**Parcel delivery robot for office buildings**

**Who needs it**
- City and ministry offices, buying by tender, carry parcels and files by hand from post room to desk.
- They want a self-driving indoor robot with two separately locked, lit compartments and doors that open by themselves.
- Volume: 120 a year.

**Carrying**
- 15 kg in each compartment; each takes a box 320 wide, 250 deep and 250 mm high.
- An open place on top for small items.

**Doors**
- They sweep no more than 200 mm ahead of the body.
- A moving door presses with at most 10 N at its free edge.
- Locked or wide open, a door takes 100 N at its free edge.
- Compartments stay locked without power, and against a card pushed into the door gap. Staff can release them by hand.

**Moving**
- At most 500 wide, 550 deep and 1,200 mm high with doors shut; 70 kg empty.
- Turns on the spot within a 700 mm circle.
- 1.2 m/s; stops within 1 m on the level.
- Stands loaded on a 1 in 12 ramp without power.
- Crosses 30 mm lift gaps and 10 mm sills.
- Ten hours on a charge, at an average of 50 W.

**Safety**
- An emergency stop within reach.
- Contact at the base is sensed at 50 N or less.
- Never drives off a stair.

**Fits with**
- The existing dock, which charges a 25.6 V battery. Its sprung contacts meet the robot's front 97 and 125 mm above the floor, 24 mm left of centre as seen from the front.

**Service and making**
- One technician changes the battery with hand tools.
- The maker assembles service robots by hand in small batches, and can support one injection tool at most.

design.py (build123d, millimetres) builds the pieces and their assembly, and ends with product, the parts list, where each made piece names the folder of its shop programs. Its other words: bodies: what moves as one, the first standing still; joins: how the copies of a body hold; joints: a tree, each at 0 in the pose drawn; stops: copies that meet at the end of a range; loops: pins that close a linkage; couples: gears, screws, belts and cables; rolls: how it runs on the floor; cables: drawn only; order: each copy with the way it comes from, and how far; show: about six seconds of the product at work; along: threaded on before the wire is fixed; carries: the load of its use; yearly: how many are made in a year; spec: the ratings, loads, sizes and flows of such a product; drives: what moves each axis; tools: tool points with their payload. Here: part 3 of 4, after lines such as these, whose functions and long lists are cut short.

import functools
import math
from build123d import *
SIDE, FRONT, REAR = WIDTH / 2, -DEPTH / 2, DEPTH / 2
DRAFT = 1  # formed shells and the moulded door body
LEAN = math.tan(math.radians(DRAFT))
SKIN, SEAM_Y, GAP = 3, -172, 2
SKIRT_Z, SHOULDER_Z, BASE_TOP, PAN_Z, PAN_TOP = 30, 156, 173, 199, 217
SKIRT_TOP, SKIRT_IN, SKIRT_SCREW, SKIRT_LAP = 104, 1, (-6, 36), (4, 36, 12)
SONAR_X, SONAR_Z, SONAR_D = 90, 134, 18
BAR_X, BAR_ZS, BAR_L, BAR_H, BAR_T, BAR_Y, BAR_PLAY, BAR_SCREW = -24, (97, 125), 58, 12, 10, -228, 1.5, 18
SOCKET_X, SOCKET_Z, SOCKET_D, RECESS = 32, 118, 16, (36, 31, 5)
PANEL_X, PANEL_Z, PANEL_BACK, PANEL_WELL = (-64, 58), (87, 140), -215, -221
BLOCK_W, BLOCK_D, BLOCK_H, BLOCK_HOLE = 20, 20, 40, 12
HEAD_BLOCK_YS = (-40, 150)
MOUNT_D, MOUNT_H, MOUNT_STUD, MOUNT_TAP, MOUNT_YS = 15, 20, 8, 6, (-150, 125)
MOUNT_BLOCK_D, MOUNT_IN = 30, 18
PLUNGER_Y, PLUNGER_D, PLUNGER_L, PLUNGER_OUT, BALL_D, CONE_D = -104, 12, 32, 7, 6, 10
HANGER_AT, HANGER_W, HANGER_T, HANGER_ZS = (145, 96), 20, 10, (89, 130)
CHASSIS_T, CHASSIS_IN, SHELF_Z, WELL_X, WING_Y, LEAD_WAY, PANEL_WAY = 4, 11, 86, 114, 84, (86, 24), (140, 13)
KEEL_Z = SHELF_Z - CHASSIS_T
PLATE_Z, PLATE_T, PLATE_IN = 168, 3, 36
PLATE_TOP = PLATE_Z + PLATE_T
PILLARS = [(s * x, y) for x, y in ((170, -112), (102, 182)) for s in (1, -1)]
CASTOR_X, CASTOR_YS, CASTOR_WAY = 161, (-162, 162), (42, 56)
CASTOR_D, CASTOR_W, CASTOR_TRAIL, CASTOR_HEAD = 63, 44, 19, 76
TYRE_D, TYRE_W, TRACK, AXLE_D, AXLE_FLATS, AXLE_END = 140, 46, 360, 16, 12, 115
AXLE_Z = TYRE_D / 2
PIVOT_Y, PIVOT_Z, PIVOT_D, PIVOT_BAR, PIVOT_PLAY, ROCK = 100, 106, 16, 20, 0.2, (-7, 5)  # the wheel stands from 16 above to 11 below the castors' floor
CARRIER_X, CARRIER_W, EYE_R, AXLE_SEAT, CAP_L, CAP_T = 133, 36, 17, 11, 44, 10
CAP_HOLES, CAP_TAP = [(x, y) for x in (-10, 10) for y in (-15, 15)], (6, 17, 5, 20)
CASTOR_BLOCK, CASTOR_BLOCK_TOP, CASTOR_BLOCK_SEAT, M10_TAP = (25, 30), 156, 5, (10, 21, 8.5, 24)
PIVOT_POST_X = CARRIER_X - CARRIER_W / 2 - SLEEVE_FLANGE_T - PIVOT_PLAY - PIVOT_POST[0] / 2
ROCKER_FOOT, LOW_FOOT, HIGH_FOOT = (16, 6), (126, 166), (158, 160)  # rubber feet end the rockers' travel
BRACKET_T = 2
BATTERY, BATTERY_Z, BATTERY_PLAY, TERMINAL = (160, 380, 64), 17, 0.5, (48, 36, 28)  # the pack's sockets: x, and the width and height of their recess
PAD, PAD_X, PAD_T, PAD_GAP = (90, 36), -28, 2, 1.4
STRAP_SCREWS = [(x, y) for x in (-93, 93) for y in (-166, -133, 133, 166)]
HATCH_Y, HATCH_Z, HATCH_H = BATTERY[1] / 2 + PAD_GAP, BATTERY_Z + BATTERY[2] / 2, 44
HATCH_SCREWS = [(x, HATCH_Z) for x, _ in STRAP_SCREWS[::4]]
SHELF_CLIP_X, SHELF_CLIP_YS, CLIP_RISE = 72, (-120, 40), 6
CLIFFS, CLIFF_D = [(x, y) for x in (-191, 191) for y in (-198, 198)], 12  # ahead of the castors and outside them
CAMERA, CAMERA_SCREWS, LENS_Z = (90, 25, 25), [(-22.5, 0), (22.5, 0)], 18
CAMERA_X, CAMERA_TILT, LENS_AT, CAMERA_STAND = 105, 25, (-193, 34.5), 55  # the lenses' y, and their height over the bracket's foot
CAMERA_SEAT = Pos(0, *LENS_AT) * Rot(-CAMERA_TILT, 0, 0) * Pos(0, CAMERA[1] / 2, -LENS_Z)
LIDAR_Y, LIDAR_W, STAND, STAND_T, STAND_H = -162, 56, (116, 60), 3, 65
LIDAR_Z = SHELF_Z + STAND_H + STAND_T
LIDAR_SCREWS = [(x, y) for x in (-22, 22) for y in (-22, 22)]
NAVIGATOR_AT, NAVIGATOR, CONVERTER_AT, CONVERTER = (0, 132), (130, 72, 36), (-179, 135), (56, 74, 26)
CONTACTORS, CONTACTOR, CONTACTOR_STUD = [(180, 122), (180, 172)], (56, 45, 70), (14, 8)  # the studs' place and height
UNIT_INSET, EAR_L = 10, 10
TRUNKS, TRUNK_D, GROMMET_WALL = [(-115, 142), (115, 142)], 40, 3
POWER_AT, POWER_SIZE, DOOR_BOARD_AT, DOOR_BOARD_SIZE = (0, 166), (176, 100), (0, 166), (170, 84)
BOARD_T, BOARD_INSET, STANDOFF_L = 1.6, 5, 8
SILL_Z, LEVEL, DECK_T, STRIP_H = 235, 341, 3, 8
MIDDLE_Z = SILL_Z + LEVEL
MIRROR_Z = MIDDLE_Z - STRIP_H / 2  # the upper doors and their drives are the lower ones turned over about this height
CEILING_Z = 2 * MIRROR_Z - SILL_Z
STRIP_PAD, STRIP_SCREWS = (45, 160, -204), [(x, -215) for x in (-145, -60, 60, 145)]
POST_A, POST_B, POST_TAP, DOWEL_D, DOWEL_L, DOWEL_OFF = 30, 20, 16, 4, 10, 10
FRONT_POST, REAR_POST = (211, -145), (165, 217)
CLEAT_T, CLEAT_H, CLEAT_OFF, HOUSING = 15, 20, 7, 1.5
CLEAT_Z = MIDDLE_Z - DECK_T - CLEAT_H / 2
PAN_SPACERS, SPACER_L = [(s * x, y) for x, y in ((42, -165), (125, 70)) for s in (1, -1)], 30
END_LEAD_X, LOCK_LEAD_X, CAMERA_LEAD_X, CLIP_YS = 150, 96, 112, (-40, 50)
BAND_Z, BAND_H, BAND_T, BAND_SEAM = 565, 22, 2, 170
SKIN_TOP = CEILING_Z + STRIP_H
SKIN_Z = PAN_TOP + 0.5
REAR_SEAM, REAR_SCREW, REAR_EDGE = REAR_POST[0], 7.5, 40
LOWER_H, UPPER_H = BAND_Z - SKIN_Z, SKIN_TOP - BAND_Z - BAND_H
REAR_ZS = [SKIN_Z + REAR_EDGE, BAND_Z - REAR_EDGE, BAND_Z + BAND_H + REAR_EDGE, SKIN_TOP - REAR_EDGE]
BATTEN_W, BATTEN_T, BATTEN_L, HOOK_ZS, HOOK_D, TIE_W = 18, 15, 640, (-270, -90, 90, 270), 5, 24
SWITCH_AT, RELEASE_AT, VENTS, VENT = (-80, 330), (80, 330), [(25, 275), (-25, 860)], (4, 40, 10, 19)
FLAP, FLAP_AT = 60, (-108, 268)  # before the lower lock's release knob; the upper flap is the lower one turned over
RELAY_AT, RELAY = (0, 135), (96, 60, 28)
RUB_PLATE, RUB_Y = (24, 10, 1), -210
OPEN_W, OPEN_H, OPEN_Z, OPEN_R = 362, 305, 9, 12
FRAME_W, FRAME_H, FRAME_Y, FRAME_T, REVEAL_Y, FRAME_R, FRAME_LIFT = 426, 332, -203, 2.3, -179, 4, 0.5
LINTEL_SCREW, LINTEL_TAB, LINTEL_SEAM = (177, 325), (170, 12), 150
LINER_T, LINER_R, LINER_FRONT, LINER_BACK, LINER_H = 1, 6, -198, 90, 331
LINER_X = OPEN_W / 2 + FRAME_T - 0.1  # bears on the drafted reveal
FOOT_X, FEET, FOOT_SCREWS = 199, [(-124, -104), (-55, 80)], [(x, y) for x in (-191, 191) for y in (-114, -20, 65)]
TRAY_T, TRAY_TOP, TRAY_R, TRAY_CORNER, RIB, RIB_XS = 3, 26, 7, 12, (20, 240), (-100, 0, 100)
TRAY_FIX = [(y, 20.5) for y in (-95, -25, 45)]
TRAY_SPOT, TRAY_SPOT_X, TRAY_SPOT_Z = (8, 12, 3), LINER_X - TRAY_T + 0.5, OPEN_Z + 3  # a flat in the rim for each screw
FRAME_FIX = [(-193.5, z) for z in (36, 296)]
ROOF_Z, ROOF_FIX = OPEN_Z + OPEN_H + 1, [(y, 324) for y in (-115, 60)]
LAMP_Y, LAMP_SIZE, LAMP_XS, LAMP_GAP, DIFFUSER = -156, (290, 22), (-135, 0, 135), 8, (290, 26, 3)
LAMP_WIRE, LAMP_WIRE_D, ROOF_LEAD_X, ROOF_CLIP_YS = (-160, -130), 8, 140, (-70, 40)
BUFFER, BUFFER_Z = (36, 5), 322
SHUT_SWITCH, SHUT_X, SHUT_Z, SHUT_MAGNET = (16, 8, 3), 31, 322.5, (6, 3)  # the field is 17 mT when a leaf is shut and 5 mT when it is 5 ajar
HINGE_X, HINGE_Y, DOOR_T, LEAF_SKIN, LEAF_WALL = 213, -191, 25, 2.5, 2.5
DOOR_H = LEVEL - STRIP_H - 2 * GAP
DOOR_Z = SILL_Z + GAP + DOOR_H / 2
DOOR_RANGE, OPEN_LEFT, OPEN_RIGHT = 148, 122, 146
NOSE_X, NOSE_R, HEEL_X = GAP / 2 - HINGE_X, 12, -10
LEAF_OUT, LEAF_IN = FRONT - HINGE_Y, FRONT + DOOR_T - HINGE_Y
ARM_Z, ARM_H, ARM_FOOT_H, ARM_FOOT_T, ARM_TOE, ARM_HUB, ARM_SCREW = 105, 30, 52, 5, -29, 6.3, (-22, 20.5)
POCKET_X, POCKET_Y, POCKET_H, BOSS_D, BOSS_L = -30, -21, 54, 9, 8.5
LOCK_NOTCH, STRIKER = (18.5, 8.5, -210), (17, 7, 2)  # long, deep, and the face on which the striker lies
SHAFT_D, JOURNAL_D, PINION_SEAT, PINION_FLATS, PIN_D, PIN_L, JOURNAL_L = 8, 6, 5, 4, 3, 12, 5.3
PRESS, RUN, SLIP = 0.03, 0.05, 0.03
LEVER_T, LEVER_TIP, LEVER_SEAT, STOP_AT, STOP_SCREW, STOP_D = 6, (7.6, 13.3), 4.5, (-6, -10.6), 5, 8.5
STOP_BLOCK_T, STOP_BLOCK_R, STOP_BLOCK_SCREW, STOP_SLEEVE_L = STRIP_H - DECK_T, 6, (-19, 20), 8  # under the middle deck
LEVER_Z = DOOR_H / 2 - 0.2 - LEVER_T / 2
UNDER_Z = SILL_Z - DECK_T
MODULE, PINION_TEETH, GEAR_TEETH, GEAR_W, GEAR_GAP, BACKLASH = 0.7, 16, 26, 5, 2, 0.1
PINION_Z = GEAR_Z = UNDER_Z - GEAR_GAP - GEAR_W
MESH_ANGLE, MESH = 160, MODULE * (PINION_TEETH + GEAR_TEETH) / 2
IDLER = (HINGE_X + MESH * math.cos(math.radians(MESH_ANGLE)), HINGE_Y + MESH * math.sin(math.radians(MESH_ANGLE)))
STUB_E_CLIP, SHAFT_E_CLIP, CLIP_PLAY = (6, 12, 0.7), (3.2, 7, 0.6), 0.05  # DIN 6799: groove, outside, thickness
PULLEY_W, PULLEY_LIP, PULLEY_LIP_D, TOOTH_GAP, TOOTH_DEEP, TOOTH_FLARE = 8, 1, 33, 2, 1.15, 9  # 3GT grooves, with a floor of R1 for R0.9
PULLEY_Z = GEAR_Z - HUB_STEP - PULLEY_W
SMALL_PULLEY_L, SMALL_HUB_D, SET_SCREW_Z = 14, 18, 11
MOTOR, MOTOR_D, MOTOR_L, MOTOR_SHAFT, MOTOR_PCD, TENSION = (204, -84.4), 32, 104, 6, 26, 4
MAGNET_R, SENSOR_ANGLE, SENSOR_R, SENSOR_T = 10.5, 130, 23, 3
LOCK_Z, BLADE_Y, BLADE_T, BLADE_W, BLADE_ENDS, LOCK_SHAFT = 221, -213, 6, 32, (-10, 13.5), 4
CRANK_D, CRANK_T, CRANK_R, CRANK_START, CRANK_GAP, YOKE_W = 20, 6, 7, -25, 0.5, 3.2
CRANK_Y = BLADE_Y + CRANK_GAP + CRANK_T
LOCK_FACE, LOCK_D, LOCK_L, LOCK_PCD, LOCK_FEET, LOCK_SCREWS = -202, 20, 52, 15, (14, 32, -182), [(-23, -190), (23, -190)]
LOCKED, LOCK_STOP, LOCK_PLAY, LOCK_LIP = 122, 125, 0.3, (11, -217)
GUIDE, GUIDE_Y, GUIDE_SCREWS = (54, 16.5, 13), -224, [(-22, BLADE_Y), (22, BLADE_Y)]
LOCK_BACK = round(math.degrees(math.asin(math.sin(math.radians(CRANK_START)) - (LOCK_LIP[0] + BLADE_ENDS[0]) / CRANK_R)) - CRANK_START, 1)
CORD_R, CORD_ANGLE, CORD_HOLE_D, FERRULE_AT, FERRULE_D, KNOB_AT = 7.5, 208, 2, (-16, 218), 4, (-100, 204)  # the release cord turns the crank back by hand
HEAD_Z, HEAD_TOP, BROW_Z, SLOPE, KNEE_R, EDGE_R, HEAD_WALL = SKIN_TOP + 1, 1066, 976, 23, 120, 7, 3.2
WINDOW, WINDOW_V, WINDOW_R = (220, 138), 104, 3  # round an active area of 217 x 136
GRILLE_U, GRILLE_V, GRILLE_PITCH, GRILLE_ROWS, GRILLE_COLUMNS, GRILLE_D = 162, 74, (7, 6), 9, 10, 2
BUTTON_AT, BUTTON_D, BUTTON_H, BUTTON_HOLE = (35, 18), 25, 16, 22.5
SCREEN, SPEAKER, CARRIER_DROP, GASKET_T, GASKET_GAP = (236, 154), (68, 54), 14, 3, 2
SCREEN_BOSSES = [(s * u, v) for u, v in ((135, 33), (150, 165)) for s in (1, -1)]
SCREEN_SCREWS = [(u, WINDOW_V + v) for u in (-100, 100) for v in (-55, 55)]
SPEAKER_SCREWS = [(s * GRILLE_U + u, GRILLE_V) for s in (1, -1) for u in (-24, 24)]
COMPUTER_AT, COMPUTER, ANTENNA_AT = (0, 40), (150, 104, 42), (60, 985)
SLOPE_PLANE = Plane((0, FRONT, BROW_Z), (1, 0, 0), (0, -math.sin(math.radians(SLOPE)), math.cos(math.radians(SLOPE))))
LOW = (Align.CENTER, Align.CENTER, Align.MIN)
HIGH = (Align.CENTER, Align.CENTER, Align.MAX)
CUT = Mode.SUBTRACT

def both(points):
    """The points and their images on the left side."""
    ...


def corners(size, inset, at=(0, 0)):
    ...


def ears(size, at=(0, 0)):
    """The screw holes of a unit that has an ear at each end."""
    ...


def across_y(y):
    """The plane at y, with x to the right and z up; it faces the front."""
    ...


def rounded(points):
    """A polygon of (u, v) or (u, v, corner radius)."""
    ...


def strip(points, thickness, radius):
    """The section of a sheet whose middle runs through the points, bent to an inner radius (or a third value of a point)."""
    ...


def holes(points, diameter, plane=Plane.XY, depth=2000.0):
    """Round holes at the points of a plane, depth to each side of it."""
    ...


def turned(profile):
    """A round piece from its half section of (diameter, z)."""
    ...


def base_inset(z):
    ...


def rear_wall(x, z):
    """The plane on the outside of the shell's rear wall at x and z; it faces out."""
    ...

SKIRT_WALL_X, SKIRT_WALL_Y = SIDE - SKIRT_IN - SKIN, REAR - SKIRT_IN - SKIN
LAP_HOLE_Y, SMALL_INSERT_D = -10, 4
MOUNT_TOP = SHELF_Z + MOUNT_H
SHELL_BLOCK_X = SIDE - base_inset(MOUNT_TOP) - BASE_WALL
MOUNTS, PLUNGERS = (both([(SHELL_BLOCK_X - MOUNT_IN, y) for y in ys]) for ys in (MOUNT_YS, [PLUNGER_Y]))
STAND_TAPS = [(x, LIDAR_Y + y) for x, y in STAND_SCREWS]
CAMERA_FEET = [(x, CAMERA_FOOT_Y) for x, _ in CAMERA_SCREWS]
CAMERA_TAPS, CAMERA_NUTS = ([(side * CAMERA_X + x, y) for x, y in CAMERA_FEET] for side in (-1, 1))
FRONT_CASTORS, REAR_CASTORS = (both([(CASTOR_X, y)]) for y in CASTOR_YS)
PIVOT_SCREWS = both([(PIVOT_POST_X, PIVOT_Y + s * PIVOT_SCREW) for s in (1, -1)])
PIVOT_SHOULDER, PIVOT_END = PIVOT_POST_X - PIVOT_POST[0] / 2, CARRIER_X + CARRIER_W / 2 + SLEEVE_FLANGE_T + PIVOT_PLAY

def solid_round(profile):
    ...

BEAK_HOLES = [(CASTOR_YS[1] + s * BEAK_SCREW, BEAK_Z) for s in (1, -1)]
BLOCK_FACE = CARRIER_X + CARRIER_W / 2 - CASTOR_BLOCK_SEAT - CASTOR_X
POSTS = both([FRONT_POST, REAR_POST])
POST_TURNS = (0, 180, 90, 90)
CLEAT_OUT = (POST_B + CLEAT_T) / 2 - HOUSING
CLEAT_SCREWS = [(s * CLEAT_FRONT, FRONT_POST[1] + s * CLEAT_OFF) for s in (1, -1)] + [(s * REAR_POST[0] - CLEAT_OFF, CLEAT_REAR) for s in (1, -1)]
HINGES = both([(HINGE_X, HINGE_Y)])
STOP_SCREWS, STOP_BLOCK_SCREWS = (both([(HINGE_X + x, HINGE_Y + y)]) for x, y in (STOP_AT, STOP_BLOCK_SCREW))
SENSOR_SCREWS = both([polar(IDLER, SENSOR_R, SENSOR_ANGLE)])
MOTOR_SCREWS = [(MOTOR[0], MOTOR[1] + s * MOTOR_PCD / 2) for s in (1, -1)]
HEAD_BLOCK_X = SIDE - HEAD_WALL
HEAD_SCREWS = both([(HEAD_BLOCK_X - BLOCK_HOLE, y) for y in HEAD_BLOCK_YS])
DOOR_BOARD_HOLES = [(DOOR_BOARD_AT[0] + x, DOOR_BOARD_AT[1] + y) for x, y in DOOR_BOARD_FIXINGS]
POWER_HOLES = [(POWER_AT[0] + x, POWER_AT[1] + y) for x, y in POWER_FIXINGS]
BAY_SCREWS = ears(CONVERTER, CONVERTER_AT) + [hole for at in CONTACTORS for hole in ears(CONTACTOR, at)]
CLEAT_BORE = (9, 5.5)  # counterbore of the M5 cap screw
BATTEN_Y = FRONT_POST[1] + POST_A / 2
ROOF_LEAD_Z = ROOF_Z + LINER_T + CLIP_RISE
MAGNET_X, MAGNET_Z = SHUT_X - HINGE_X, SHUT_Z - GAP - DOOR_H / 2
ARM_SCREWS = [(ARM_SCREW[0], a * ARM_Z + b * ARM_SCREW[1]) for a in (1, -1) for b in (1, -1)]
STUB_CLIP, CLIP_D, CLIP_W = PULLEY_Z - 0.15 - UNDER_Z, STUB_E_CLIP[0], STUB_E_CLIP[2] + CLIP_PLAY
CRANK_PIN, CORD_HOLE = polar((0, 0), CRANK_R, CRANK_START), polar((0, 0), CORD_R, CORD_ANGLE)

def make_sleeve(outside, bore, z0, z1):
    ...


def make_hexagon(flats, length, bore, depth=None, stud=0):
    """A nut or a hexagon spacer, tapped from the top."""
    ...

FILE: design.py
def make_ferrule():
    with BuildPart() as ferrule:
        add(Pos(0, 0, -10) * make_hexagon(6, 10, 1.6))
        add(make_sleeve(FERRULE_D, 1.6, 0, DECK_T))
    return ferrule.part


def make_release_knob():
    return solid_round([(8, 0), (6, 3), (6, 8), (14, 11), (14, 14), (11, 16)])


def make_touchscreen():
    with BuildPart() as screen:
        with BuildSketch():
            RectangleRounded(*SCREEN, WINDOW_R)
        extrude(amount=CARRIER_DROP - GASKET_GAP)
        with BuildSketch():
            RectangleRounded(WINDOW[0] - 1.2, WINDOW[1] - 1.2, WINDOW_R)
        extrude(amount=CARRIER_DROP + HEAD_WALL - 1)
        add(holes([(u, v - WINDOW_V) for u, v in SCREEN_SCREWS], 3, depth=6), mode=CUT)
    return screen.part


def make_speaker():
    with BuildPart() as speaker:
        with BuildSketch():
            RectangleRounded(*SPEAKER, 6)
        extrude(amount=CARRIER_DROP - 0.3)
        add(turned([(0, CARRIER_DROP - 3), (14, CARRIER_DROP - 5), (46, CARRIER_DROP), (0, CARRIER_DROP)]), mode=CUT)
        add(holes([(u - GRILLE_U, 0) for u, _ in SPEAKER_SCREWS[:2]], 3, depth=6), mode=CUT)
    return speaker.part


def make_stop_button():
    return solid_round([(22, -20), (22, 0), (BUTTON_D, 0), (BUTTON_D, BUTTON_H - 1.2), (BUTTON_D - 2.4, BUTTON_H)])


def make_stop_contacts():
    with BuildPart() as contacts:
        add(make_sleeve(28, 22, -20, -HEAD_WALL))
        with Locations((0, 0, -20)):
            Box(32, 26, 34, align=HIGH)
    return contacts.part


def make_antenna():
    with BuildPart() as antenna:
        Box(1.5, 70, 20, align=(Align.MAX, Align.CENTER, Align.CENTER))
    return antenna.part


def make_main_switch():
    with BuildPart() as switch:
        Box(19, 12.7, 11, align=HIGH)
        Box(7.8, 4.8, 17, align=HIGH)
        Box(21, 15, 2, align=LOW)
        extrude(Plane.XZ * rounded([(-8, 2), (8, 2), (8, 5), (-8, 3)]), 5, both=True)
    return switch.part


def make_release_button():
    with BuildPart() as button:
        add(make_main_switch())
        extrude(Plane.XZ * rounded([(-10.1, -SKIN), (-9.5, -9), (9.5, -9), (10.1, -SKIN)]), 3, both=True)  # its two latches
    return button.part


def make_release_flap():  # a frame with a hinged lid, whose key lock lies away from the knob
    half = FLAP / 2
    with BuildPart() as flap:
        Box(FLAP - 0.4, FLAP - 0.4, 8, align=HIGH)
        extrude(Plane.XZ * rounded([(-half - 0.5, -SKIN), (0.5 - half, -7.5), (half - 0.5, -7.5), (half + 0.5, -SKIN)]), 3, both=True)  # its two latches
        Box(FLAP - 6, FLAP - 6, 16, align=HIGH, mode=CUT)
        with BuildSketch():
            RectangleRounded(FLAP + 12, FLAP + 12, 5)
        extrude(amount=3)
        with BuildSketch(Plane.XY.offset(3)):  # the seam round the lid
            Rectangle(FLAP - 6, FLAP - 6)
            Rectangle(FLAP - 8, FLAP - 8, mode=CUT)
        extrude(amount=-1, mode=CUT)
        with Locations((0, -16, 0)):
            Cylinder(8, 4.5, align=LOW)
            Cylinder(6, 15, align=HIGH)
    return flap.part


def make_charge_socket():
    return turned([(0, -20), (SOCKET_D, -20), (SOCKET_D, 1), (19, 1), (19, 8), (17, 10), (12, 10), (12, 4), (4, 4), (4, 9), (0, 9)])


def make_socket_cap():
    """The rubber cap hangs on its tether; z points out of the recess."""
    with BuildPart() as cap:
        add(make_sleeve(20, SOCKET_D, 0, 1))
        extrude(Plane.YZ * strip([(-9, 0.5), (-12, 0.5), (-14, 10), (-31, 12)], 1, 0.8), 1.5, both=True)
        add(Pos(0, -40) * turned([(19, 9.5), (22, 9.5), (22, 16), (19, 17), (18, 25), (15, 27), (0, 27), (0, 24), (15, 24), (16, 15), (19, 15)]))
    return cap.part


# ---------------------------------------------------------------- where each copy stands, and the order of assembly
# Screws into metal, and all set screws, take medium thread-locker.
# A fixture holds the door shafts upright until the next deck is on, and another places the bonded blocks and bosses in their shells.
# Service: the battery slides out behind the rear skirt. Boards, fuses, contactors, converter and navigation computer lie behind
# the rear skin, the locks' release knobs behind its two key-locked flaps, and the upper door drives under the head. The cabinet comes off the base by four M8, for the lower drives, the lidar and the cameras.
# Wheel motors, rear castors and bumper switches come out from below. A leaf comes off its arms by four screws.
places, bought, joins, bodies = {}, {}, [], {"frame": []}
UP, DOWN = Vector(0, 0, 1), Vector(0, 0, -1)
HOME = Location()
TURNED_OVER = Pos(0, 0, 2 * MIRROR_Z) * Rot(0, 180, 0)
LEVELS = {"lower": HOME, "upper": TURNED_OVER}
HAND = {1: "right", -1: "left"}


def put(name, place, body=None):
    places.setdefault(name, []).append(place)
    copy = f"{name}-{len(places[name])}"
    if body:
        bodies.setdefault(body, []).append(copy)
    return copy


def aim(point, way):
    return Plane(point, z_dir=way).location


def spot(frame, point):
    return [round(v, 4) for v in (frame * Pos(*point)).position]


def heading(frame, way):
    return [round(a - b, 4) for a, b in zip(spot(frame, way), spot(frame, (0, 0, 0)))]


def step(copies, way=None, travel=0, frame=HOME):
    copies = [copies] if isinstance(copies, str) else list(copies)
    return {"put": copies, "from": heading(frame, way), "travel": travel} if way else {"put": copies}


def group(name, steps, way, travel, frame=HOME):
    return [{"group": name, "steps": steps}, step("@" + name, way, travel, frame)]


def join(kind, copies, other):
    joins.extend([copy, other, kind] for copy in ([copies] if isinstance(copies, str) else copies))
    return copies


def at_z(points, z):
    return [(x, y, z) for x, y in points]


def screws(kind, d, length, points, way, frame=HOME, body=None):
    """Screws whose heads bear at the points and look along way, and the step that drives them."""
    name = f"{kind} screw M{d}x{length}"
    bought[name] = f"{STANDARDS[kind]} M{d}x{length}"
    return step([put(name, frame * aim(point, way), body) for point in points], way, length + 2, frame)


STANDARDS = {"Button": "ISO7380", "Cap": "ISO4762", "Countersunk": "ISO10642", "Set": "ISO4026"}


def grommets(z, plate, frame=HOME):
    return step(join("snap", [put("Grommet", frame * Pos(x, y, z)) for x, y in TRUNKS], plate), UP, 10, frame)


def deck_nuts(z, deck, points):
    return step(join("press", [put("Clinch nut M4", aim((x, y, z - DECK_T), DOWN)) for x, y in points], deck), DOWN, 15)


door_stops = {}  # the lever and the stop at the foot and at the head of each door's shaft


def stops_of(level, end, pair):
    for hand, copy in zip((1, -1), pair):
        door_stops.setdefault((f"{level} {HAND[hand]} door", end), []).append(copy)
    return pair


def stop_screws(level):
    """The stops on an end deck. Each is pushed against its lever, with the leaf held wide open, and then tightened."""
    frame, points = LEVELS[level], STOP_SCREWS if level == "lower" else STOP_SCREWS[::-1]
    heads = screws("Cap", STOP_SCREW, 8, at_z(points, SILL_Z), UP, frame)
    stops_of(level, "foot" if level == "lower" else "head", heads["put"])
    return [heads, step([put("Stop nut", frame * aim((x, y, UNDER_Z), DOWN)) for x, y in points], DOWN, 8, frame)]


def middle_stops():
    """One screw a side is an upper door's stop by its head, and holds a lower door's stop under the deck."""
    under = MIDDLE_Z - DECK_T - STOP_BLOCK_T
    blocks = [put("Stop block", Pos(x, y, under + STOP_BLOCK_T / 2) * Rot(0, 180 * (x < 0), 0)) for x, y in HINGES]
    heads = screws("Cap", STOP_SCREW, 16, at_z(STOP_SCREWS, MIDDLE_Z), UP)
    stops_of("upper", "foot", heads["put"])
    sleeves = stops_of("lower", "head", [put("Stop sleeve", aim((x, y, under), DOWN)) for x, y in STOP_SCREWS])
    return [step(blocks, DOWN, 10), screws("Button", 4, 8, at_z(STOP_BLOCK_SCREWS, MIDDLE_Z), UP), heads, step(sleeves, DOWN, 10)]


def camera_steps(name, frame):
    """A depth camera on its bracket, whose foot lies on the frame's z = 0."""
    seat = frame * CAMERA_SEAT
    unit = [step(put("Camera bracket", frame)), step(put("Depth camera", seat), UP, 10, seat), screws("Button", 3, 6, at_z(CAMERA_SCREWS, -BRACKET_T), DOWN, seat)]
    return group(name, unit, UP, 45, frame) + [screws("Button", 4, 8, at_z(CAMERA_FEET, BRACKET_T), UP, frame)]


CAMERA_UP, CAMERA_DOWN = Pos(-CAMERA_X, 0, SHELF_Z + CAMERA_STAND), Pos(CAMERA_X, 0, UNDER_Z) * Rot(0, 180, 0)
BALL_Z = MOUNT_TOP + CONE_D / 2 - BALL_D / math.sqrt(2)


def shell_blocks(name, hole, x, ys, z, shell):
    """Blocks with their inserts, bonded inside a shell."""
    steps = []
    for y, hand in ((y, hand) for y in ys for hand in (1, -1)):
        place = Pos(hand * x, y, z) * Rot(0, 0, 90 - 90 * hand)
        piece = join("glue", put(name, place), shell)
        insert = join("press", put("Insert M4x8", place * aim((-hole, 0, 0), DOWN)), piece)
        steps += group(f"block {shell} {HAND[hand]} {y}", [step(piece), step(insert, DOWN, 10)], (-1, 0, -0.2), 30, place)
    return steps


def mounted_board(name, at, points, z):
    return [step([put("Board standoff", Pos(x, y, z)) for x, y in points], UP, 6), step(put(name, Pos(*at, z + STANDOFF_L)), UP, 40),
            screws("Button", 3, 6, at_z(points, z + STANDOFF_L + BOARD_T), UP)]


def mounted_unit(name, at, size, z, plate, length):
    return [step(put(name, Pos(*at, z)), UP, 50), screws("Button", 4, length, at_z(corners(size, UNIT_INSET, at), z - plate), DOWN)]


joints, loops, couples, drives, stops, wheels = [], [], [], [], [], []


def hinge(name, on, at, axis, **more):
    joints.append({"name": name, "type": "hinge", "on": on, "moves": name, "at": list(at), "axis": list(axis), **more})
    return name


def castor_step(name, x, y, on):
    axle = (x, y - CASTOR_TRAIL, CASTOR_D / 2)
    swivel = hinge(f"{name} swivel", on, (x, y, CASTOR_HEAD), (0, 0, 1))
    roller = hinge(f"{name} castor", swivel, axle, (1, 0, 0))
    parts = [put("Castor stem", Pos(x, y, 0), on), put("Castor fork", Pos(x, y, 0), swivel), put("Castor wheel", aim(axle, (1, 0, 0)), roller)]
    wheels.append([roller, parts[2]])
    return step(parts, DOWN, 80)


def rocker_steps(hand, low_foot, high_foot):
    """What goes onto one end of the pivot shaft, and what is fitted to that rocker from below."""
    x, out, end = hand * CARRIER_X, (hand, 0, 0), hand * PIVOT_END
    rocker = hinge(f"{HAND[hand]} suspension", "frame", (x, PIVOT_Y, PIVOT_Z), (1, 0, 0), range=list(ROCK), holds_by="load")
    wheel = hinge(f"{HAND[hand]} wheel", rocker, (hand * TRACK / 2, 0, AXLE_Z), (1, 0, 0))
    carrier = put("Wheel carrier", Pos(x, 0, 0), rocker)
    bushes = [step(join("press", put("Pivot bush", aim((x + s * CARRIER_W / 2, PIVOT_Y, PIVOT_Z), (s, 0, 0)), rocker), carrier), (s, 0, 0), 15) for s in (1, -1)]
    block = put("Castor block", Pos(hand * CASTOR_X, CASTOR_YS[1], 0) * Rot(0, 0, 90 - 90 * hand), rocker)
    arm = [step(carrier), *bushes, step(block, out, 10), screws("Cap", 6, 35, [(hand * (CASTOR_X + BLOCK_FACE + CASTOR_BLOCK[0]), *p) for p in BEAK_HOLES], out, body=rocker)]
    on_shaft = [step(put("Pivot post", Pos(hand * PIVOT_POST_X, PIVOT_Y, SHELF_Z)), out, 65), screws("Set", 6, 10, [(hand * PIVOT_POST_X, PIVOT_Y, PIVOT_Z - (PIVOT_D - RUN) / 2 - 10)], DOWN),
                *group(rocker, arm, out, 45), step(put("Pivot washer", aim((end, PIVOT_Y, PIVOT_Z), out)), out, 10), screws("Button", 8, 20, [(end + 2 * hand, PIVOT_Y, PIVOT_Z)], out)]
    hub, cap_z = Pos(hand * TRACK / 2, 0, AXLE_Z) * Rot(0, 90 * hand, 0), AXLE_Z - AXLE_FLATS / 2 - CAP_T
    motor = [put("Hub motor stator", hub, rocker), put("Hub motor rotor", hub, wheel), put("Tyre", hub, wheel)]
    stops.extend([{"joint": rocker, "at": ROCK[0], "between": [carrier, low_foot]}, {"joint": rocker, "at": ROCK[1], "between": [block, high_foot]}])
    drives.append({"joint": wheel, "by": motor[:2], "rated": 8.5, "peak": 25.5, "speed": 984, "brake": True})
    wheels.append([wheel, motor[2]])
    return on_shaft, [castor_step(f"rear {HAND[hand]}", hand * CASTOR_X, CASTOR_YS[1], rocker), step(motor, DOWN, 120), step(put("Axle cap", Pos(x, 0, cap_z), rocker), DOWN, 70),
                      screws("Cap", 6, 25, [(x + u, v, cap_z) for u, v in CAP_HOLES], DOWN, body=rocker)]


def base_steps():
    chassis, plate = put("Chassis", HOME), put("Base plate", Pos(0, 0, PLATE_Z))
    low_feet = join("glue", [put("Rocker foot", aim((x, y, SHELF_Z), DOWN)) for x, y in both([LOW_FOOT])], chassis)
    high_feet = join("glue", [put("Rocker foot", Pos(x, y, PLATE_Z)) for x, y in both([HIGH_FOOT])], plate)
    steps = [step(chassis), *[castor_step(f"front {HAND[hand]}", hand * CASTOR_X, CASTOR_YS[0], "frame") for hand in (1, -1)],
             step([put("Castor nut", Pos(x, y, SHELF_Z)) for x, y in FRONT_CASTORS], UP, 20), step(low_feet, UP, 10),
             step(join("glue", [put("Cable clip", Pos(x, y, SHELF_Z)) for x, y in both([(SHELF_CLIP_X, y) for y in SHELF_CLIP_YS])], chassis), UP, 10),
             step([put("Cliff sensor", Pos(x, y, KEEL_Z)) for x, y in CLIFFS], DOWN, 35), step([put("Cliff sensor nut", Pos(x, y, SHELF_Z)) for x, y in CLIFFS], UP, 25)]
    right, left = (rocker_steps(*side) for side in zip((1, -1), low_feet, high_feet))
    steps += group("rockers", [step(put("Pivot shaft", aim((0, PIVOT_Y, PIVOT_Z), (1, 0, 0)))), *right[0], *left[0]], UP, 60)
    steps += [screws("Button", 6, 16, at_z(PIVOT_SCREWS, KEEL_Z), DOWN), *right[1], *left[1]]
    tray = put("Battery strap", HOME)
    nuts = join("press", [put("Clinch nut M4", aim((x, HATCH_Y - BRACKET_T, z), (0, -1, 0))) for x, z in HATCH_SCREWS], tray)
    steps += group("battery tray", [step(tray), step(nuts, (0, -1, 0), 10)], DOWN, 90) + [screws("Button", 4, 6, at_z(STRAP_SCREWS, KEEL_Z - BRACKET_T), DOWN)]
    steps.append(step([put("Lidar spacer", Pos(x, y, SHELF_Z)) for x, y in STAND_TAPS], UP, 8))
    steps += group("lidar", [step(put("Lidar plate", Pos(0, LIDAR_Y, SHELF_Z + STAND_H))), step(put("Lidar", Pos(0, LIDAR_Y, LIDAR_Z)), UP, 10),
                             screws("Button", 3, 8, [(x, LIDAR_Y + y, LIDAR_Z - STAND_T) for x, y in LIDAR_SCREWS], DOWN)], UP, 50)
    steps += [screws("Button", 4, 10, at_z(STAND_TAPS, LIDAR_Z), UP), step([put("Camera spacer", Pos(x, y, SHELF_Z)) for x, y in CAMERA_TAPS], UP, 8), *camera_steps("upward camera", CAMERA_UP)]
    steps += [step([put("Pillar", Pos(x, y, SHELF_Z)) for x, y in PILLARS], UP, 90), screws("Button", 8, 20, at_z(PILLARS, KEEL_Z), DOWN)]
    steps += group("base plate", [step(plate), grommets(PLATE_Z, plate), step(high_feet, DOWN, 10)], UP, 40)
    steps += [screws("Button", 6, 16, at_z(PIVOT_SCREWS, PLATE_TOP), UP), step([put("Riser", Pos(x, y, PLATE_TOP)) for x, y in PILLARS], UP, 25)]

    shell, panel = put("Base shell", HOME), put("Charge panel", HOME)
    join("glue", panel, shell)
    socket = across_y(PANEL_WELL).location * Pos(SOCKET_X, SOCKET_Z)
    inside = group("charge panel", [step(panel), step([put("Charge bar", across_y(BAR_Y + BAR_T).location * Pos(BAR_X, z)) for z in BAR_ZS], (0, -1, 0), 15),
                                    screws("Button", 3, 8, [(BAR_X + s * BAR_SCREW, PANEL_BACK, z) for z in BAR_ZS for s in (1, -1)], (0, 1, 0))], (0, 1, 0), 30)
    inside += [step([put("Charge socket", socket), put("Socket cap", socket)], (0, -1, 0), 35), step(put("Socket nut", aim((SOCKET_X, PANEL_BACK, SOCKET_Z), (0, 1, 0))), (0, 1, 0), 20)]
    inside.append(step(join("snap", [put("Sonar", rear_wall(s * SONAR_X, SONAR_Z).location) for s in (1, -1)], shell), UP, 20, rear_wall(0, SONAR_Z).location))
    inside += shell_blocks("Mount block", MOUNT_IN, SHELL_BLOCK_X, MOUNT_YS, MOUNT_TOP, shell)
    for hand in (1, -1):
        place = Pos(hand * SHELL_BLOCK_X, PLUNGER_Y, MOUNT_TOP) * Rot(0, 0, 90 - 90 * hand)
        hanger = join("glue", put("Skirt hanger", Pos(hand * HANGER_AT[0], 0, 0)), shell)
        insert = join("press", put("Insert M4x8", aim((hand * HANGER_AT[0], SKIRT_WALL_Y, HANGER_AT[1]), (0, 1, 0))), hanger)
        inside += [step(join("glue", put("Switch block", place), shell), (-1, 0, -0.2), 30, place), *group(f"{HAND[hand]} hanger", [step(hanger), step(insert, (0, 1, 0), 10)], (0, -1, 0), 20)]
    steps += group("base shell", [step(shell), *inside, step([put("Rubber mount", Pos(x, y, SHELF_Z)) for x, y in MOUNTS], DOWN, 12)], UP, 220)
    # Each switch is screwed up until its ball seats in the cone, and locked; that centres the shell before its screws are tightened.
    return steps + [step([put("Bumper switch", Pos(x, y, BALL_Z)) for x, y in PLUNGERS], DOWN, 35), step([put("Bumper switch nut", aim((x, y, KEEL_Z), DOWN)) for x, y in PLUNGERS], DOWN, 22),
                    screws("Button", 4, 8, at_z(MOUNTS, KEEL_Z), DOWN)]

def compartment_steps(level, z):
    """Builds a compartment and screws its feet to the deck."""
    frame = Pos(0, 0, z)
    liner, tray, ceiling, face = [put(name, frame) for name in ("Liner", "Floor tray", "Ceiling", "Opening frame")]

    def nuts(fixings, x, outward, sheet):
        return [step(join("press", [put("Clinch nut M3", frame * aim((s * x, y, h), (s * outward, 0, 0))) for y, h in fixings], sheet), (s * outward, 0, 0), 5) for s in (1, -1)]

    def fix(fixings, x, outward):
        return [screws("Button", 3, 6, [(s * x, y, h) for y, h in fixings], (s * outward, 0, 0), frame) for s in (1, -1)]

    steps = [step(liner), *nuts(TRAY_FIX + FRAME_FIX, LINER_X + LINER_T, 1, liner),
             step(join("press", [put("Clinch nut M3", frame * aim((x, FRAME_Y + FRAME_T + LINER_T, h), (0, 1, 0))) for x, h in both([LINTEL_SCREW])], liner), (0, 1, 0), 5)]
    ribs = join("glue", [put("Tray rib", frame * Pos(x, (REVEAL_Y + LINER_BACK) / 2, 0)) for x in RIB_XS], tray)
    steps += group(f"{level} tray", [step(tray), step(ribs, DOWN, 10)], DOWN, 30) + fix(TRAY_FIX, TRAY_SPOT_X, -1)
    lamp_z = ROOF_Z + LINER_T - STANDOFF_L
    shade_z = lamp_z - BOARD_T - LAMP_GAP - DIFFUSER[2]
    lamp = [step(ceiling), *nuts(ROOF_FIX, LINER_X - LINER_T, -1, ceiling),
            step(join("press", [put("Clinch standoff", frame * aim((x, LAMP_Y, ROOF_Z + LINER_T), DOWN)) for x in LAMP_XS], ceiling), UP, 10),
            step(join("snap", put("Lamp grommet", frame * Pos(*LAMP_WIRE, ROOF_Z)), ceiling), UP, 5),
            step(join("glue", [put("Cable clip", frame * Pos(x, y, ROOF_Z + LINER_T)) for x, y in both([(ROOF_LEAD_X, y) for y in ROOF_CLIP_YS])], ceiling), UP, 10),
            step(put("Lamp board", frame * Pos(0, LAMP_Y, lamp_z) * Rot(180, 0, 0)), DOWN, 30),
            step([put("Lamp spacer", frame * Pos(x, LAMP_Y, shade_z + DIFFUSER[2])) for x in LAMP_XS], DOWN, 20),
            step(put("Diffuser", frame * Pos(0, LAMP_Y, shade_z)), DOWN, 20), screws("Button", 3, 20, [(x, LAMP_Y, shade_z) for x in LAMP_XS], DOWN, frame)]
    steps += group(f"{level} ceiling", lamp, UP, 50) + fix(ROOF_FIX, LINER_X + LINER_T, 1)
    switches = join("glue", [put("Shut switch", frame * Plane((s * SHUT_X, FRAME_Y + FRAME_T, SHUT_Z), (1, 0, 0), (0, 1, 0)).location) for s in (1, -1)], face)
    steps += [step(join("snap", [put("Lamp grommet", frame * aim((s * ROOF_LEAD_X, LINER_BACK, ROOF_LEAD_Z), (0, 1, 0))) for s in (1, -1)], liner), (0, 1, 0), 5),
              *group(f"{level} frame", [step(face), step(switches, (0, 1, 0), 30)], (0, -1, 0), 25), *fix(FRAME_FIX, OPEN_W / 2 - (FRAME_FIX[0][0] - FRAME_Y) * LEAN - 0.03, -1),
              screws("Countersunk", 3, 8, [(x, FRAME_Y, h) for x, h in both([LINTEL_SCREW])], (0, -1, 0), frame),
              step(join("glue", put("Door buffer", frame * across_y(FRAME_Y).location * Pos(0, BUFFER_Z)), face), (0, -1, 0), 10)]
    return group(f"{level} compartment", steps, UP, 345) + [screws("Button", 4, 8, at_z(FOOT_SCREWS, LINER_T), UP, frame)]


def door_name(level, side):
    return f"{level} {HAND[side if level == 'lower' else -side]}"


def opening(level, side):
    return OPEN_RIGHT if door_name(level, side).endswith("right") else OPEN_LEFT


def door_steps(level):
    """Builds two leaves on their shafts and lowers them into the bushes."""
    steps, frame = [], LEVELS[level]
    for side in (1, -1):
        name, angle = door_name(level, side) + " door", opening(level, side)
        hinge(name, "frame", spot(frame, (side * HINGE_X, HINGE_Y, DOOR_Z)), heading(frame, (0, 0, side)), range=[-angle, DOOR_RANGE - angle])
        pivot = frame * Pos(side * HINGE_X, HINGE_Y, DOOR_Z) * Rot(0, 0, side * angle)
        leaf = pivot * Rot(0, 90 - 90 * side, 0)
        top = side if level == "lower" else -side  # the way along the leaf's z that points up
        shaft = put("Door shaft", pivot, name)
        heights = (ARM_Z, -ARM_Z, -top * LEVER_Z, top * LEVER_Z)
        arms = [put(piece, leaf * Pos(0, 0, z), name) for piece, z in zip(("Hinge arm", "Hinge arm", "Stop lever", "Stop lever"), heights)]
        pins = [join("press", put("Arm pin", leaf * aim((-PIN_L / 2, 0, z), (1, 0, 0)), name), arm) for z, arm in zip(heights, arms)]
        for end, lever in zip(("foot", "head"), arms[2:]):
            door_stops.setdefault((name, end), []).insert(0, lever)
        body = put("Door body", leaf, name)
        inserts = join("press", [put("Insert M4x8", leaf * aim((x, POCKET_Y, z), (0, 1, 0)), name) for x, z in ARM_SCREWS], body)
        bonded = [put("Striker", leaf * across_y(LOCK_NOTCH[2] - HINGE_Y).location * Pos(NOSE_X + LOCK_NOTCH[0] / 2, -side * (DOOR_H - LOCK_NOTCH[1]) / 2), name),
                  put("Leaf magnet", leaf * across_y(LEAF_IN - LEAF_WALL).location * Pos(MAGNET_X, top * MAGNET_Z), name)]
        panel = [step(body), step(inserts, (0, 1, 0), 20, leaf), step(join("glue", bonded, body), (0, -1, 0), 25, leaf), step(join("glue", put("Door skin", leaf, name), body), (0, -1, 0), 70, leaf)]
        unit = [step(shaft), *[step(arm, UP * math.copysign(1, z), 100, leaf) for z, arm in zip(heights, arms)], step(pins, (1, 0, 0), 15, leaf),
                *group(name + " leaf", panel, (0, -1, 0), 70, leaf), screws("Button", 4, 12, [(x, POCKET_Y + ARM_FOOT_T, z) for x, z in ARM_SCREWS], (0, 1, 0), leaf, name)]
        steps += group(name, unit, UP, 350)
    return steps


def trim_steps(name, frame):
    """A front trim with its inserts, screwed under a deck whose face is the frame's z = 0."""
    piece = put(name, frame)
    inserts = join("press", [put("Insert M3x4", frame * Pos(x, y, -DECK_T)) for x, y in STRIP_SCREWS], piece)
    return group(piece, [step(piece), step(inserts, UP, 6, frame)], DOWN, 25, frame) + [screws("Countersunk", 3, 8, at_z(STRIP_SCREWS, 0), UP, frame)]


def lock_steps(level):
    """A lock is built on its bracket, and its blade goes up through the guide."""
    frame, bolt = LEVELS[level], f"{level} bolt"
    lock = hinge(f"{level} lock", "frame", spot(frame, (0, CRANK_Y, LOCK_Z)), (0, -1, 0), range=[LOCK_BACK, LOCK_STOP])
    pin_at = spot(frame, (CRANK_PIN[0], BLADE_Y - BLADE_T / 2, LOCK_Z + CRANK_PIN[1]))
    joints.append({"name": bolt, "type": "slide", "on": "frame", "moves": bolt, "at": spot(frame, (0, BLADE_Y - BLADE_T / 2, UNDER_Z)), "axis": heading(frame, UP)})
    loops.append({"type": "slot", "between": [bolt, lock], "at": pin_at, "axis": [0, 1, 0], "along": [1, 0, 0]})
    motor = lambda across: frame * Plane((0, LOCK_FACE, LOCK_Z), across, (0, 1, 0)).location
    parts = [put("Lock motor", motor((-1, 0, 0))), put("Lock motor shaft", motor(UP), lock)]
    drives.append({"joint": lock, "by": parts, "rated": 0.2, "peak": 0.5, "speed": 180, "brake": False})
    upright, front = lambda y: frame * across_y(y).location * Pos(0, LOCK_Z), (0, -1, 0)
    bracket, blade, crank = put("Lock bracket", frame), put("Lock blade", upright(BLADE_Y), bolt), put("Lock crank", upright(CRANK_Y), lock)
    pin = join("press", put("Crank pin", upright(CRANK_Y) * Pos(*CRANK_PIN), lock), crank)
    stops.extend([{"joint": lock, "at": LOCK_STOP, "between": [pin, blade]}, {"joint": lock, "at": LOCK_BACK, "between": [blade, bracket]}])
    unit = [step(bracket), step(parts, (0, 1, 0), 40), screws("Button", 2.5, 6, [(s * LOCK_PCD / 2, LOCK_FACE - BRACKET_T, LOCK_Z) for s in (1, -1)], front, frame),
            *group(f"{level} crank", [step(crank), step(pin, front, 10)], front, 20), screws("Set", 3, 6, [(0, CRANK_Y - CRANK_T / 2, LOCK_Z + LOCK_SHAFT / 2 + 5.5)], UP, frame, lock),
            step(blade, front, 10), step(put("Cable ferrule", frame * aim((FERRULE_AT[0], LOCK_FACE, FERRULE_AT[1]), front)), (0, 1, 0), 10, frame)]
    return [step(put("Blade guide", frame * Pos(0, 0, UNDER_Z)), DOWN, 20, frame), screws("Button", 3, 16, at_z(GUIDE_SCREWS, UNDER_Z - GUIDE[2]), DOWN, frame),
            *group(lock, unit, DOWN, 30, frame), screws("Button", 3, 5, at_z(LOCK_SCREWS, UNDER_Z - BRACKET_T), DOWN, frame)]


def deck_steps(level, name, front):
    """An end deck with its bushes, trim, stops, stub axles, motors, end switches and lock."""
    frame = LEVELS[level]
    deck = put(name, frame * Pos(0, 0, SILL_Z))
    clips = [put("Cable clip", frame * Pos(x, y, UNDER_Z) * Rot(0, 180, 0)) for x in (-END_LEAD_X, END_LEAD_X, -LOCK_LEAD_X, LOCK_LEAD_X) for y in CLIP_YS]
    release = [step(put("Cable ferrule", frame * Pos(*KNOB_AT, UNDER_Z)), DOWN, 10, frame), step(put("Release knob", frame * Pos(*KNOB_AT, SILL_Z)), UP, 10, frame)]
    # Both decks take their bushes from above: the lower shafts stand on theirs, and the upper ones have their end float under them.
    bush_z = SILL_Z if level == "lower" else CEILING_Z + DECK_T
    return [step(deck), step(join("press", [put("End bush", Pos(x, y, bush_z)) for x, y in HINGES], deck), UP, 6), grommets(UNDER_Z, deck, frame), *release,
            *trim_steps(front, frame * Pos(0, 0, SILL_Z)), step(join("glue", clips, deck), DOWN, 12, frame),
            step([put("Stub axle", frame * Pos(x, y, UNDER_Z)) for x, y in both([IDLER])], DOWN, 20, frame), screws("Countersunk", 3, 10, at_z(both([IDLER]), SILL_Z), UP, frame),
            step([put("End switch", frame * Pos(x, y, UNDER_Z) * Rot(0, 0, a)) for (x, y), a in zip(SENSOR_SCREWS, (SENSOR_ANGLE, 180 - SENSOR_ANGLE))], DOWN, 20, frame),
            screws("Button", 3, 6, at_z(SENSOR_SCREWS, UNDER_Z - SENSOR_T), DOWN, frame),
            *lock_steps(level), *[s for side in (1, -1) for s in motor_steps(level, side)], *stop_screws(level)]


motors = {}


def motor_steps(level, side):
    frame, name = LEVELS[level], door_name(level, side)
    x, y = side * MOTOR[0], MOTOR[1]
    rotor = hinge(name + " motor", "frame", spot(frame, (x, y, SILL_Z)), heading(frame, (0, 0, side)))
    place = frame * Pos(x, y, SILL_Z) * Rot(0, 0, 90 - 90 * side)
    motors[name] = [put("Door motor", place), put("Door motor shaft", place, rotor), put("Small pulley", place * Pos(0, 0, PULLEY_Z - SILL_Z), rotor)]
    # The motor's clutch slips at 0.95 N m. Through 32/16 and 16/26, at 95 %, that is 1.1 N m at the door, or 5 N at its free edge.
    drives.append({"joint": name + " door", "by": motors[name][:2], "rated": 1.0, "peak": 1.1, "speed": 49, "brake": False})
    return [step(motors[name][:2], UP, 25, frame), screws("Button", 3, 8, [(side * u, v, UNDER_Z) for u, v in MOTOR_SCREWS], DOWN, frame), step(motors[name][2], DOWN, 20, frame),
            screws("Set", 3, 6, [(MOTOR_SHAFT / 2 + 5.5, 0, PULLEY_Z + SET_SCREW_Z - SILL_Z)], (1, 0, 0), place, rotor)]


def gear_steps(level):
    """Pinions, gears, large pulleys and belts of one pair of doors."""
    steps, frame = [], LEVELS[level]
    for side in (1, -1):
        name, x, y = door_name(level, side), side * IDLER[0], IDLER[1]
        turn = lambda angle: Rot(0, 0, angle if side > 0 else 180 - angle)
        idler = hinge(name + " pulley", "frame", spot(frame, (x, y, GEAR_Z)), heading(frame, (0, 0, side)))
        angle, ratio = opening(level, side), PINION_TEETH / GEAR_TEETH
        seat = frame * Pos(side * HINGE_X, HINGE_Y, PINION_Z) * turn(angle)
        pinion, clip = put("Door pinion", seat, name + " door"), put("Pinion clip", seat * Pos(0, 0, -SHAFT_E_CLIP[2] - 1.5 * CLIP_PLAY), name + " door")
        wheel = put("Door gear", frame * Pos(x, y, GEAR_Z) * turn(MESH_ANGLE + 180 + 180 / GEAR_TEETH - (angle - MESH_ANGLE) * ratio), idler)
        place = frame * Pos(x, y, PULLEY_Z) * turn(SENSOR_ANGLE + (DOOR_RANGE - angle) * ratio)
        pulley = join("press", put("Large pulley", place, idler), wheel)
        magnet = join("glue", put("Magnet", place * Pos(MAGNET_R, 0, PULLEY_W - 2), idler), pulley)
        belt = put("Belt", frame * Pos(x, y, PULLEY_Z + (PULLEY_LIP + PULLEY_W) / 2) * turn(math.degrees(math.atan2(MOTOR[1] - IDLER[1], MOTOR[0] - IDLER[0]))))
        steps += [step(pinion, DOWN, 20, frame), step(clip, (-1, 0, 0), 6, seat), *group(idler, [step(pulley), step(magnet, UP, 5, frame), step(wheel, UP, 12, frame)], DOWN, 22, frame),
                  step(put("E-clip", frame * Pos(x, y, UNDER_Z + STUB_CLIP - CLIP_W + CLIP_PLAY / 2) * turn(0)), (-side, 0, 0), 12, frame), {"put": [belt], "in_place": "wound"}]  # an endless belt, laid over the pulleys
        couples.extend([{"follows": idler, "drive": name + " door", "ratio": -ratio, "between": [wheel, pinion]},
                        {"follows": name + " motor", "drive": idler, "between": [motors[name][2], pulley], "belt": belt}])
    return steps


def head_steps():
    top = CEILING_Z + DECK_T
    head = put("Head shell", HOME)
    slope = SLOPE_PLANE.location * Pos(0, 0, -HEAD_WALL - CARRIER_DROP)
    steps = [step(head), *shell_blocks("Shell block", BLOCK_HOLE, HEAD_BLOCK_X, HEAD_BLOCK_YS, top, head)]
    for k, (u, v) in enumerate(SCREEN_BOSSES):
        boss = join("glue", put("Screen boss", slope * Pos(u, v)), head)
        steps += group(f"screen boss {k + 1}", [step(boss), step(join("press", put("Insert M4x8", slope * aim((u, v, 0), DOWN)), boss), DOWN, 10, slope)], DOWN, 20, slope)
    screen = put("Touchscreen", slope * Pos(0, WINDOW_V))
    panel = [step(put("Screen carrier", slope * Pos(0, 0, -BRACKET_T))), step([screen, *[put("Speaker", slope * Pos(s * GRILLE_U, GRILLE_V)) for s in (1, -1)]], UP, 20, slope),
             screws("Button", 3, 6, at_z(SCREEN_SCREWS + SPEAKER_SCREWS, -BRACKET_T), DOWN, slope),
             step(join("glue", put("Screen gasket", slope * Pos(0, WINDOW_V, CARRIER_DROP - GASKET_GAP)), screen), UP, 10, slope)]
    steps += group("screen", panel, DOWN, 120, slope) + [screws("Button", 4, 10, at_z(SCREEN_BOSSES, -BRACKET_T), DOWN, slope)]
    steps += [step(put("Stop button", Pos(*BUTTON_AT, HEAD_TOP)), UP, 25), step(put("Stop contacts", Pos(*BUTTON_AT, HEAD_TOP)), DOWN, 100)]
    for side in (1, -1):
        place = Rot(0, 0, 90 - 90 * side) * Pos(HEAD_BLOCK_X, side * ANTENNA_AT[0], top) * Rot(0, -DRAFT, 0) * Pos(0, 0, ANTENNA_AT[1] - top)
        steps.append(step(join("glue", put("Antenna", place), head), (-side, 0, 0), 15))
    return group("head", steps, UP, 60) + [screws("Button", 4, 10, at_z(HEAD_SCREWS, CEILING_Z), DOWN)]


def skin_steps():
    steps = []
    for side in (1, -1):
        at = lambda z: Pos(0, 0, z) * Rot(0, 90 - 90 * side, 0)
        lower, upper = put("Lower skin", at(SKIN_Z + LOWER_H / 2)), put("Upper skin", at(SKIN_TOP - UPPER_H / 2))
        band, corner = put("Side band", at(BAND_Z + BAND_H / 2)), put("Corner band", at(BAND_Z + BAND_H / 2))
        batten, tie = put("Batten", at(MIRROR_Z)), put("Skin tie", at(MIRROR_Z))
        join("glue", [lower, upper, band], batten)
        join("glue", [lower, upper, band, corner], tie)
        hooks = join("glue", [put("Hook pin", at(MIRROR_Z) * aim((FRONT_POST[0], BATTEN_Y - 10, z), (0, 1, 0))) for z in HOOK_ZS], batten)
        name = f"{HAND[side]} side"
        panel = [step(lower), step([batten, tie], (-side, 0, 0), 25), step(hooks, (0, -1, 0), 15), step([band, corner], (side, 1, 0), 30), step(upper, (side, 1, 0), 30)]
        steps += [{"group": name, "steps": panel}, {"put": ["@" + name], "path": [[0, 12, 0], [side * 80, 0, 0]]}]
    rear = put("Rear skin", HOME)
    switches = [put(name, Plane((x, REAR, z), (1, 0, 0), (0, 1, 0)).location) for name, (x, z) in (("Main switch", SWITCH_AT), ("Brake release button", RELEASE_AT))]
    switches += [put("Release flap", frame * Plane((FLAP_AT[0], REAR, FLAP_AT[1]), (1, 0, 0), (0, 1, 0)).location) for frame in LEVELS.values()]
    return steps + group("rear", [step(rear), step(join("snap", switches, rear), (0, 1, 0), 22)], (0, 1, 0), 30) + \
        [screws("Button", 4, 10, [(x, REAR, z) for x, z in both([(REAR_SEAM + s * REAR_SCREW, z) for z in REAR_ZS for s in (1, -1)])], (0, 1, 0))]


def lower_steps():
    steps = deck_steps("lower", "Bottom deck", "Sill") + [deck_nuts(SILL_Z, "Bottom deck-1", FOOT_SCREWS + BAY_SCREWS)]
    steps += [step(join("press", [put("Clinch nut M4", Pos(x, y, SILL_Z)) for x, y in CAMERA_NUTS], "Bottom deck-1"), UP, 15), *camera_steps("downward camera", CAMERA_DOWN),
              step(join("glue", [put("Cable clip", Pos(CAMERA_LEAD_X, y, UNDER_Z) * Rot(0, 180, 0)) for y in CLIP_YS], "Bottom deck-1"), DOWN, 12)]
    steps += [step([put("Converter", Pos(*CONVERTER_AT, SILL_Z)), *[put("Contactor", Pos(*at, SILL_Z)) for at in CONTACTORS]], UP, 30),
              screws("Button", 4, 8, at_z(BAY_SCREWS, SILL_Z + BRACKET_T), UP)]
    steps += [step([put("Pan spacer", Pos(x, y, UNDER_Z - SPACER_L)) for x, y in PAN_SPACERS], DOWN, 35), screws("Button", 4, 10, at_z(PAN_SPACERS, SILL_Z), UP)]
    steps += mounted_board("Power board", POWER_AT, POWER_HOLES, SILL_Z)
    for k, ((x, y), name, turn) in enumerate(zip(POSTS, ("Front post", "Front post", "Rear post", "Rear post"), POST_TURNS)):
        place = Pos(x, y, 0) * Rot(0, 0, turn)
        upright = put(name, place * Pos(0, 0, SILL_Z))
        dowels = [step(join("press", put("Post dowel", place * aim((0, DOWEL_OFF, z), -way)), upright), way, 10) for z, way in ((UNDER_Z, DOWN), (CEILING_Z + DECK_T, UP))]
        steps += group(f"post {k + 1}", [step(upright), *dowels, step(put("Deck cleat", place * Pos(-CLEAT_OUT, 0, CLEAT_Z)), (-1, 0, 0), 10, place),
                                         screws("Cap", 5, 20, [(CLEAT_BORE[1] - CLEAT_T / 2 - CLEAT_OUT, -CLEAT_OFF, CLEAT_Z)], (-1, 0, 0), place)], UP, 110)
    steps.append(screws("Button", 6, 16, at_z(POSTS, UNDER_Z), DOWN))
    return steps + door_steps("lower") + gear_steps("lower") + \
        [step(put("Under pan", HOME), DOWN, 30), screws("Button", 4, 10, at_z(PAN_SPACERS, PAN_Z), DOWN)]


def upper_steps():
    deck = put("Middle deck", Pos(0, 0, MIDDLE_Z))
    middle = [step(deck), step(join("press", [put("Middle bush", Pos(x, y, MIDDLE_Z)) for x, y in HINGES], deck), UP, 12), grommets(MIDDLE_Z - DECK_T, deck),
              *trim_steps("Front strip", Pos(0, 0, MIDDLE_Z)), step(join("glue", put("Rub plate", Pos(0, RUB_Y, MIDDLE_Z)), deck), UP, 10), *mounted_board("Door board", DOOR_BOARD_AT, DOOR_BOARD_HOLES, MIDDLE_Z),
              deck_nuts(MIDDLE_Z, deck, FOOT_SCREWS), *middle_stops(),
              step(put("Navigation computer", Pos(*NAVIGATOR_AT, MIDDLE_Z - DECK_T) * Rot(0, 180, 0)), DOWN, 20),
              screws("Button", 4, 6, at_z(ears(NAVIGATOR, NAVIGATOR_AT), MIDDLE_Z - DECK_T - BRACKET_T), DOWN)]
    steps = group("middle deck", middle, UP, 350) + [screws("Button", 5, 12, at_z(CLEAT_SCREWS, MIDDLE_Z), UP)]
    steps += door_steps("upper") + compartment_steps("upper", MIDDLE_Z)
    top = deck_steps("upper", "Top deck", "Front strip") + mounted_unit("Panel computer", COMPUTER_AT, COMPUTER, CEILING_Z + DECK_T, DECK_T, 10)
    top += [step(put("Safety relay", Pos(*RELAY_AT, CEILING_Z) * Rot(0, 180, 0)), DOWN, 40), screws("Button", 4, 10, at_z(corners(RELAY, UNIT_INSET, RELAY_AT), CEILING_Z + DECK_T), UP)]
    return steps + group("top deck", top, UP, 100) + [screws("Button", 6, 16, at_z(POSTS, CEILING_Z + DECK_T), UP)] + gear_steps("upper")


def battery_steps():
    """The pack, its hatch and the rear skirt go in from behind."""
    back, hatch, skirt = (0, 1, 0), put("Battery hatch", HOME), put("Rear skirt", HOME)
    pad = join("glue", put("Battery pad", across_y(HATCH_Y).location * Pos(PAD_X, HATCH_Z)), hatch)
    steps = [step(put("Battery", Pos(0, 0, BATTERY_Z)), back, 430), *group("hatch", [step(hatch), step(pad, (0, -1, 0), 10)], back, 50),
             screws("Button", 4, 8, [(x, HATCH_Y + BRACKET_T, z) for x, z in HATCH_SCREWS], back)]
    laps, (y, z) = [step(skirt)], SKIRT_SCREW
    for hand in (1, -1):
        lap = join("glue", put("Skirt block", Pos(hand * (SKIRT_WALL_X - SKIRT_LAP[0] / 2), y - LAP_HOLE_Y, z)), skirt)
        insert = join("press", put("Insert M3x4", aim((hand * SKIRT_WALL_X, y, z), (hand, 0, 0))), lap)
        laps += group(f"{HAND[hand]} lap", [step(lap), step(insert, (hand, 0, 0), 6)], (-hand, 0, 0), 20)
    steps += group("rear skirt", laps, back, 260) + [screws("Button", 4, 10, [(x, REAR - SKIRT_IN, h) for x, h in both([HANGER_AT])], back)]
    return steps + [screws("Button", 3, 8, [(hand * (SIDE - base_inset(z - 3)), y, z)], (hand, 0, 0)) for hand in (1, -1)]


order = base_steps() + group("lower level", lower_steps(), UP, 40) + [screws("Button", 8, 20, at_z(PILLARS, SILL_Z), UP)]
order += compartment_steps("lower", SILL_Z) + upper_steps() + head_steps() + skin_steps() + battery_steps()

# ---------------------------------------------------------------- harness
# BAT    25.6 V 25 Ah pack (20 to 29.2 V), with its own 60 A fuse, by two 6 mm2 leads on an XT60. Its CAN lead gives charge, current and temperature.
# SYSTEM from BAT through relay K1, which the main switch works, 7.5 A fuse: the converter alone.
# 24 V   converter, 3 A, with a fuse to each branch: safety relay and contactor coils 1 A, panel computer 2 A, door board logic and lamps 1 A (each lamp 0.2 A).
# 12 V   converter, 5 A: navigation computer, which feeds the lidar and two depth cameras by their USB leads, and by one bus a side four cliff sensors
#        and two rear sonars.
# DRIVE  from BAT through two contactors in series, each on an XT90, 49 A at peak; the second closes 0.4 s late, when 22 ohms across it have charged the capacitors.
#        Each hub motor, 8 A rated and 24 A peak, has a 25 A fuse, a Powerpole 30 and 2.5 mm2 cores; its data plug carries CAN, ENABLE and RELEASE.
# DOORS  from BAT through relay K2 on the power board, 5 A fuse: six DRV8871 bridges on the door board, for four door motors (0.8 A at stall) and two lock motors (0.3 A).
# Brakes: spring-applied, 0.3 A each to lift. A wheel's own driver lifts its brake only while it has DRIVE and ENABLE, so any loss of power sets it.
#        It holds the brake off at half voltage, 1.9 W, and lets it set whenever the robot stands.
#        To push the robot, the button in the rear skin lifts both from BAT (RELEASE, 2 A fuse) for as long as it is held.
# Stop: the button's two contacts open the safety relay. Its instant output takes ENABLE away, and the drivers ramp down at 1.2 m/s2 by themselves;
#        1.2 s later its second output drops both contactors. Its third, which follows the button alone, drops K2 at once. It starts again only when both mirror contacts report them open.
# Bumper: its two switches, normally closed and in series, open the relay's second input, with the same effect on the wheels; the doors stay live. Once the robot stands, the navigation
#        computer may mute that input for 3 s, to back away at 0.1 m/s: MUTE runs by its bus lead, the power board and the relay's lead.
# Stairs: the robot runs at more than 0.1 m/s only over floor that the downward camera has just seen. In reverse and out of a turn it keeps to 0.1 m/s,
#        from which it stops in 4 mm; a cliff sensor is over an edge 55 mm before a castor that trails it, but 17 mm before one that hasn't yet swung round.
# Ramps: they are marked on the map, and the navigation computer slows to 0.4 m/s before it reaches one. A slope that its inertial sensor feels elsewhere sets the same limit.
# Doors: a Hall switch on each pulley says open, and one in the lintel at each free edge says shut. A lock stops by its encoder, short of its end stops;
#        a compartment counts as locked when both leaves are shut and the crank has passed its dead centre.
# Charge: dock bars and socket, 5 A, each through a pair of diodes and a 10 A fuse to BAT, and through a divider to the navigation computer.
#        The charger's plug grounds ENABLE by its third pole. The fan is part of the panel computer.
# Plugs: battery, contactors and wheels each have a plug that fits no other's place. The door board's supply is a Micro-Fit 2x2 at both ends, the converter's lead a Mini-Fit Jr 2x2, the charge socket's a Micro-Fit 1x3.
#        The wheels' data leads and the main switch's are JST XH, the contactors' coil leads and the brake release's JST PH.
#        On the door board the data lead is a JST XH, and the Hall switches' leads are JST PH.
cables, ways_taken = [], {}
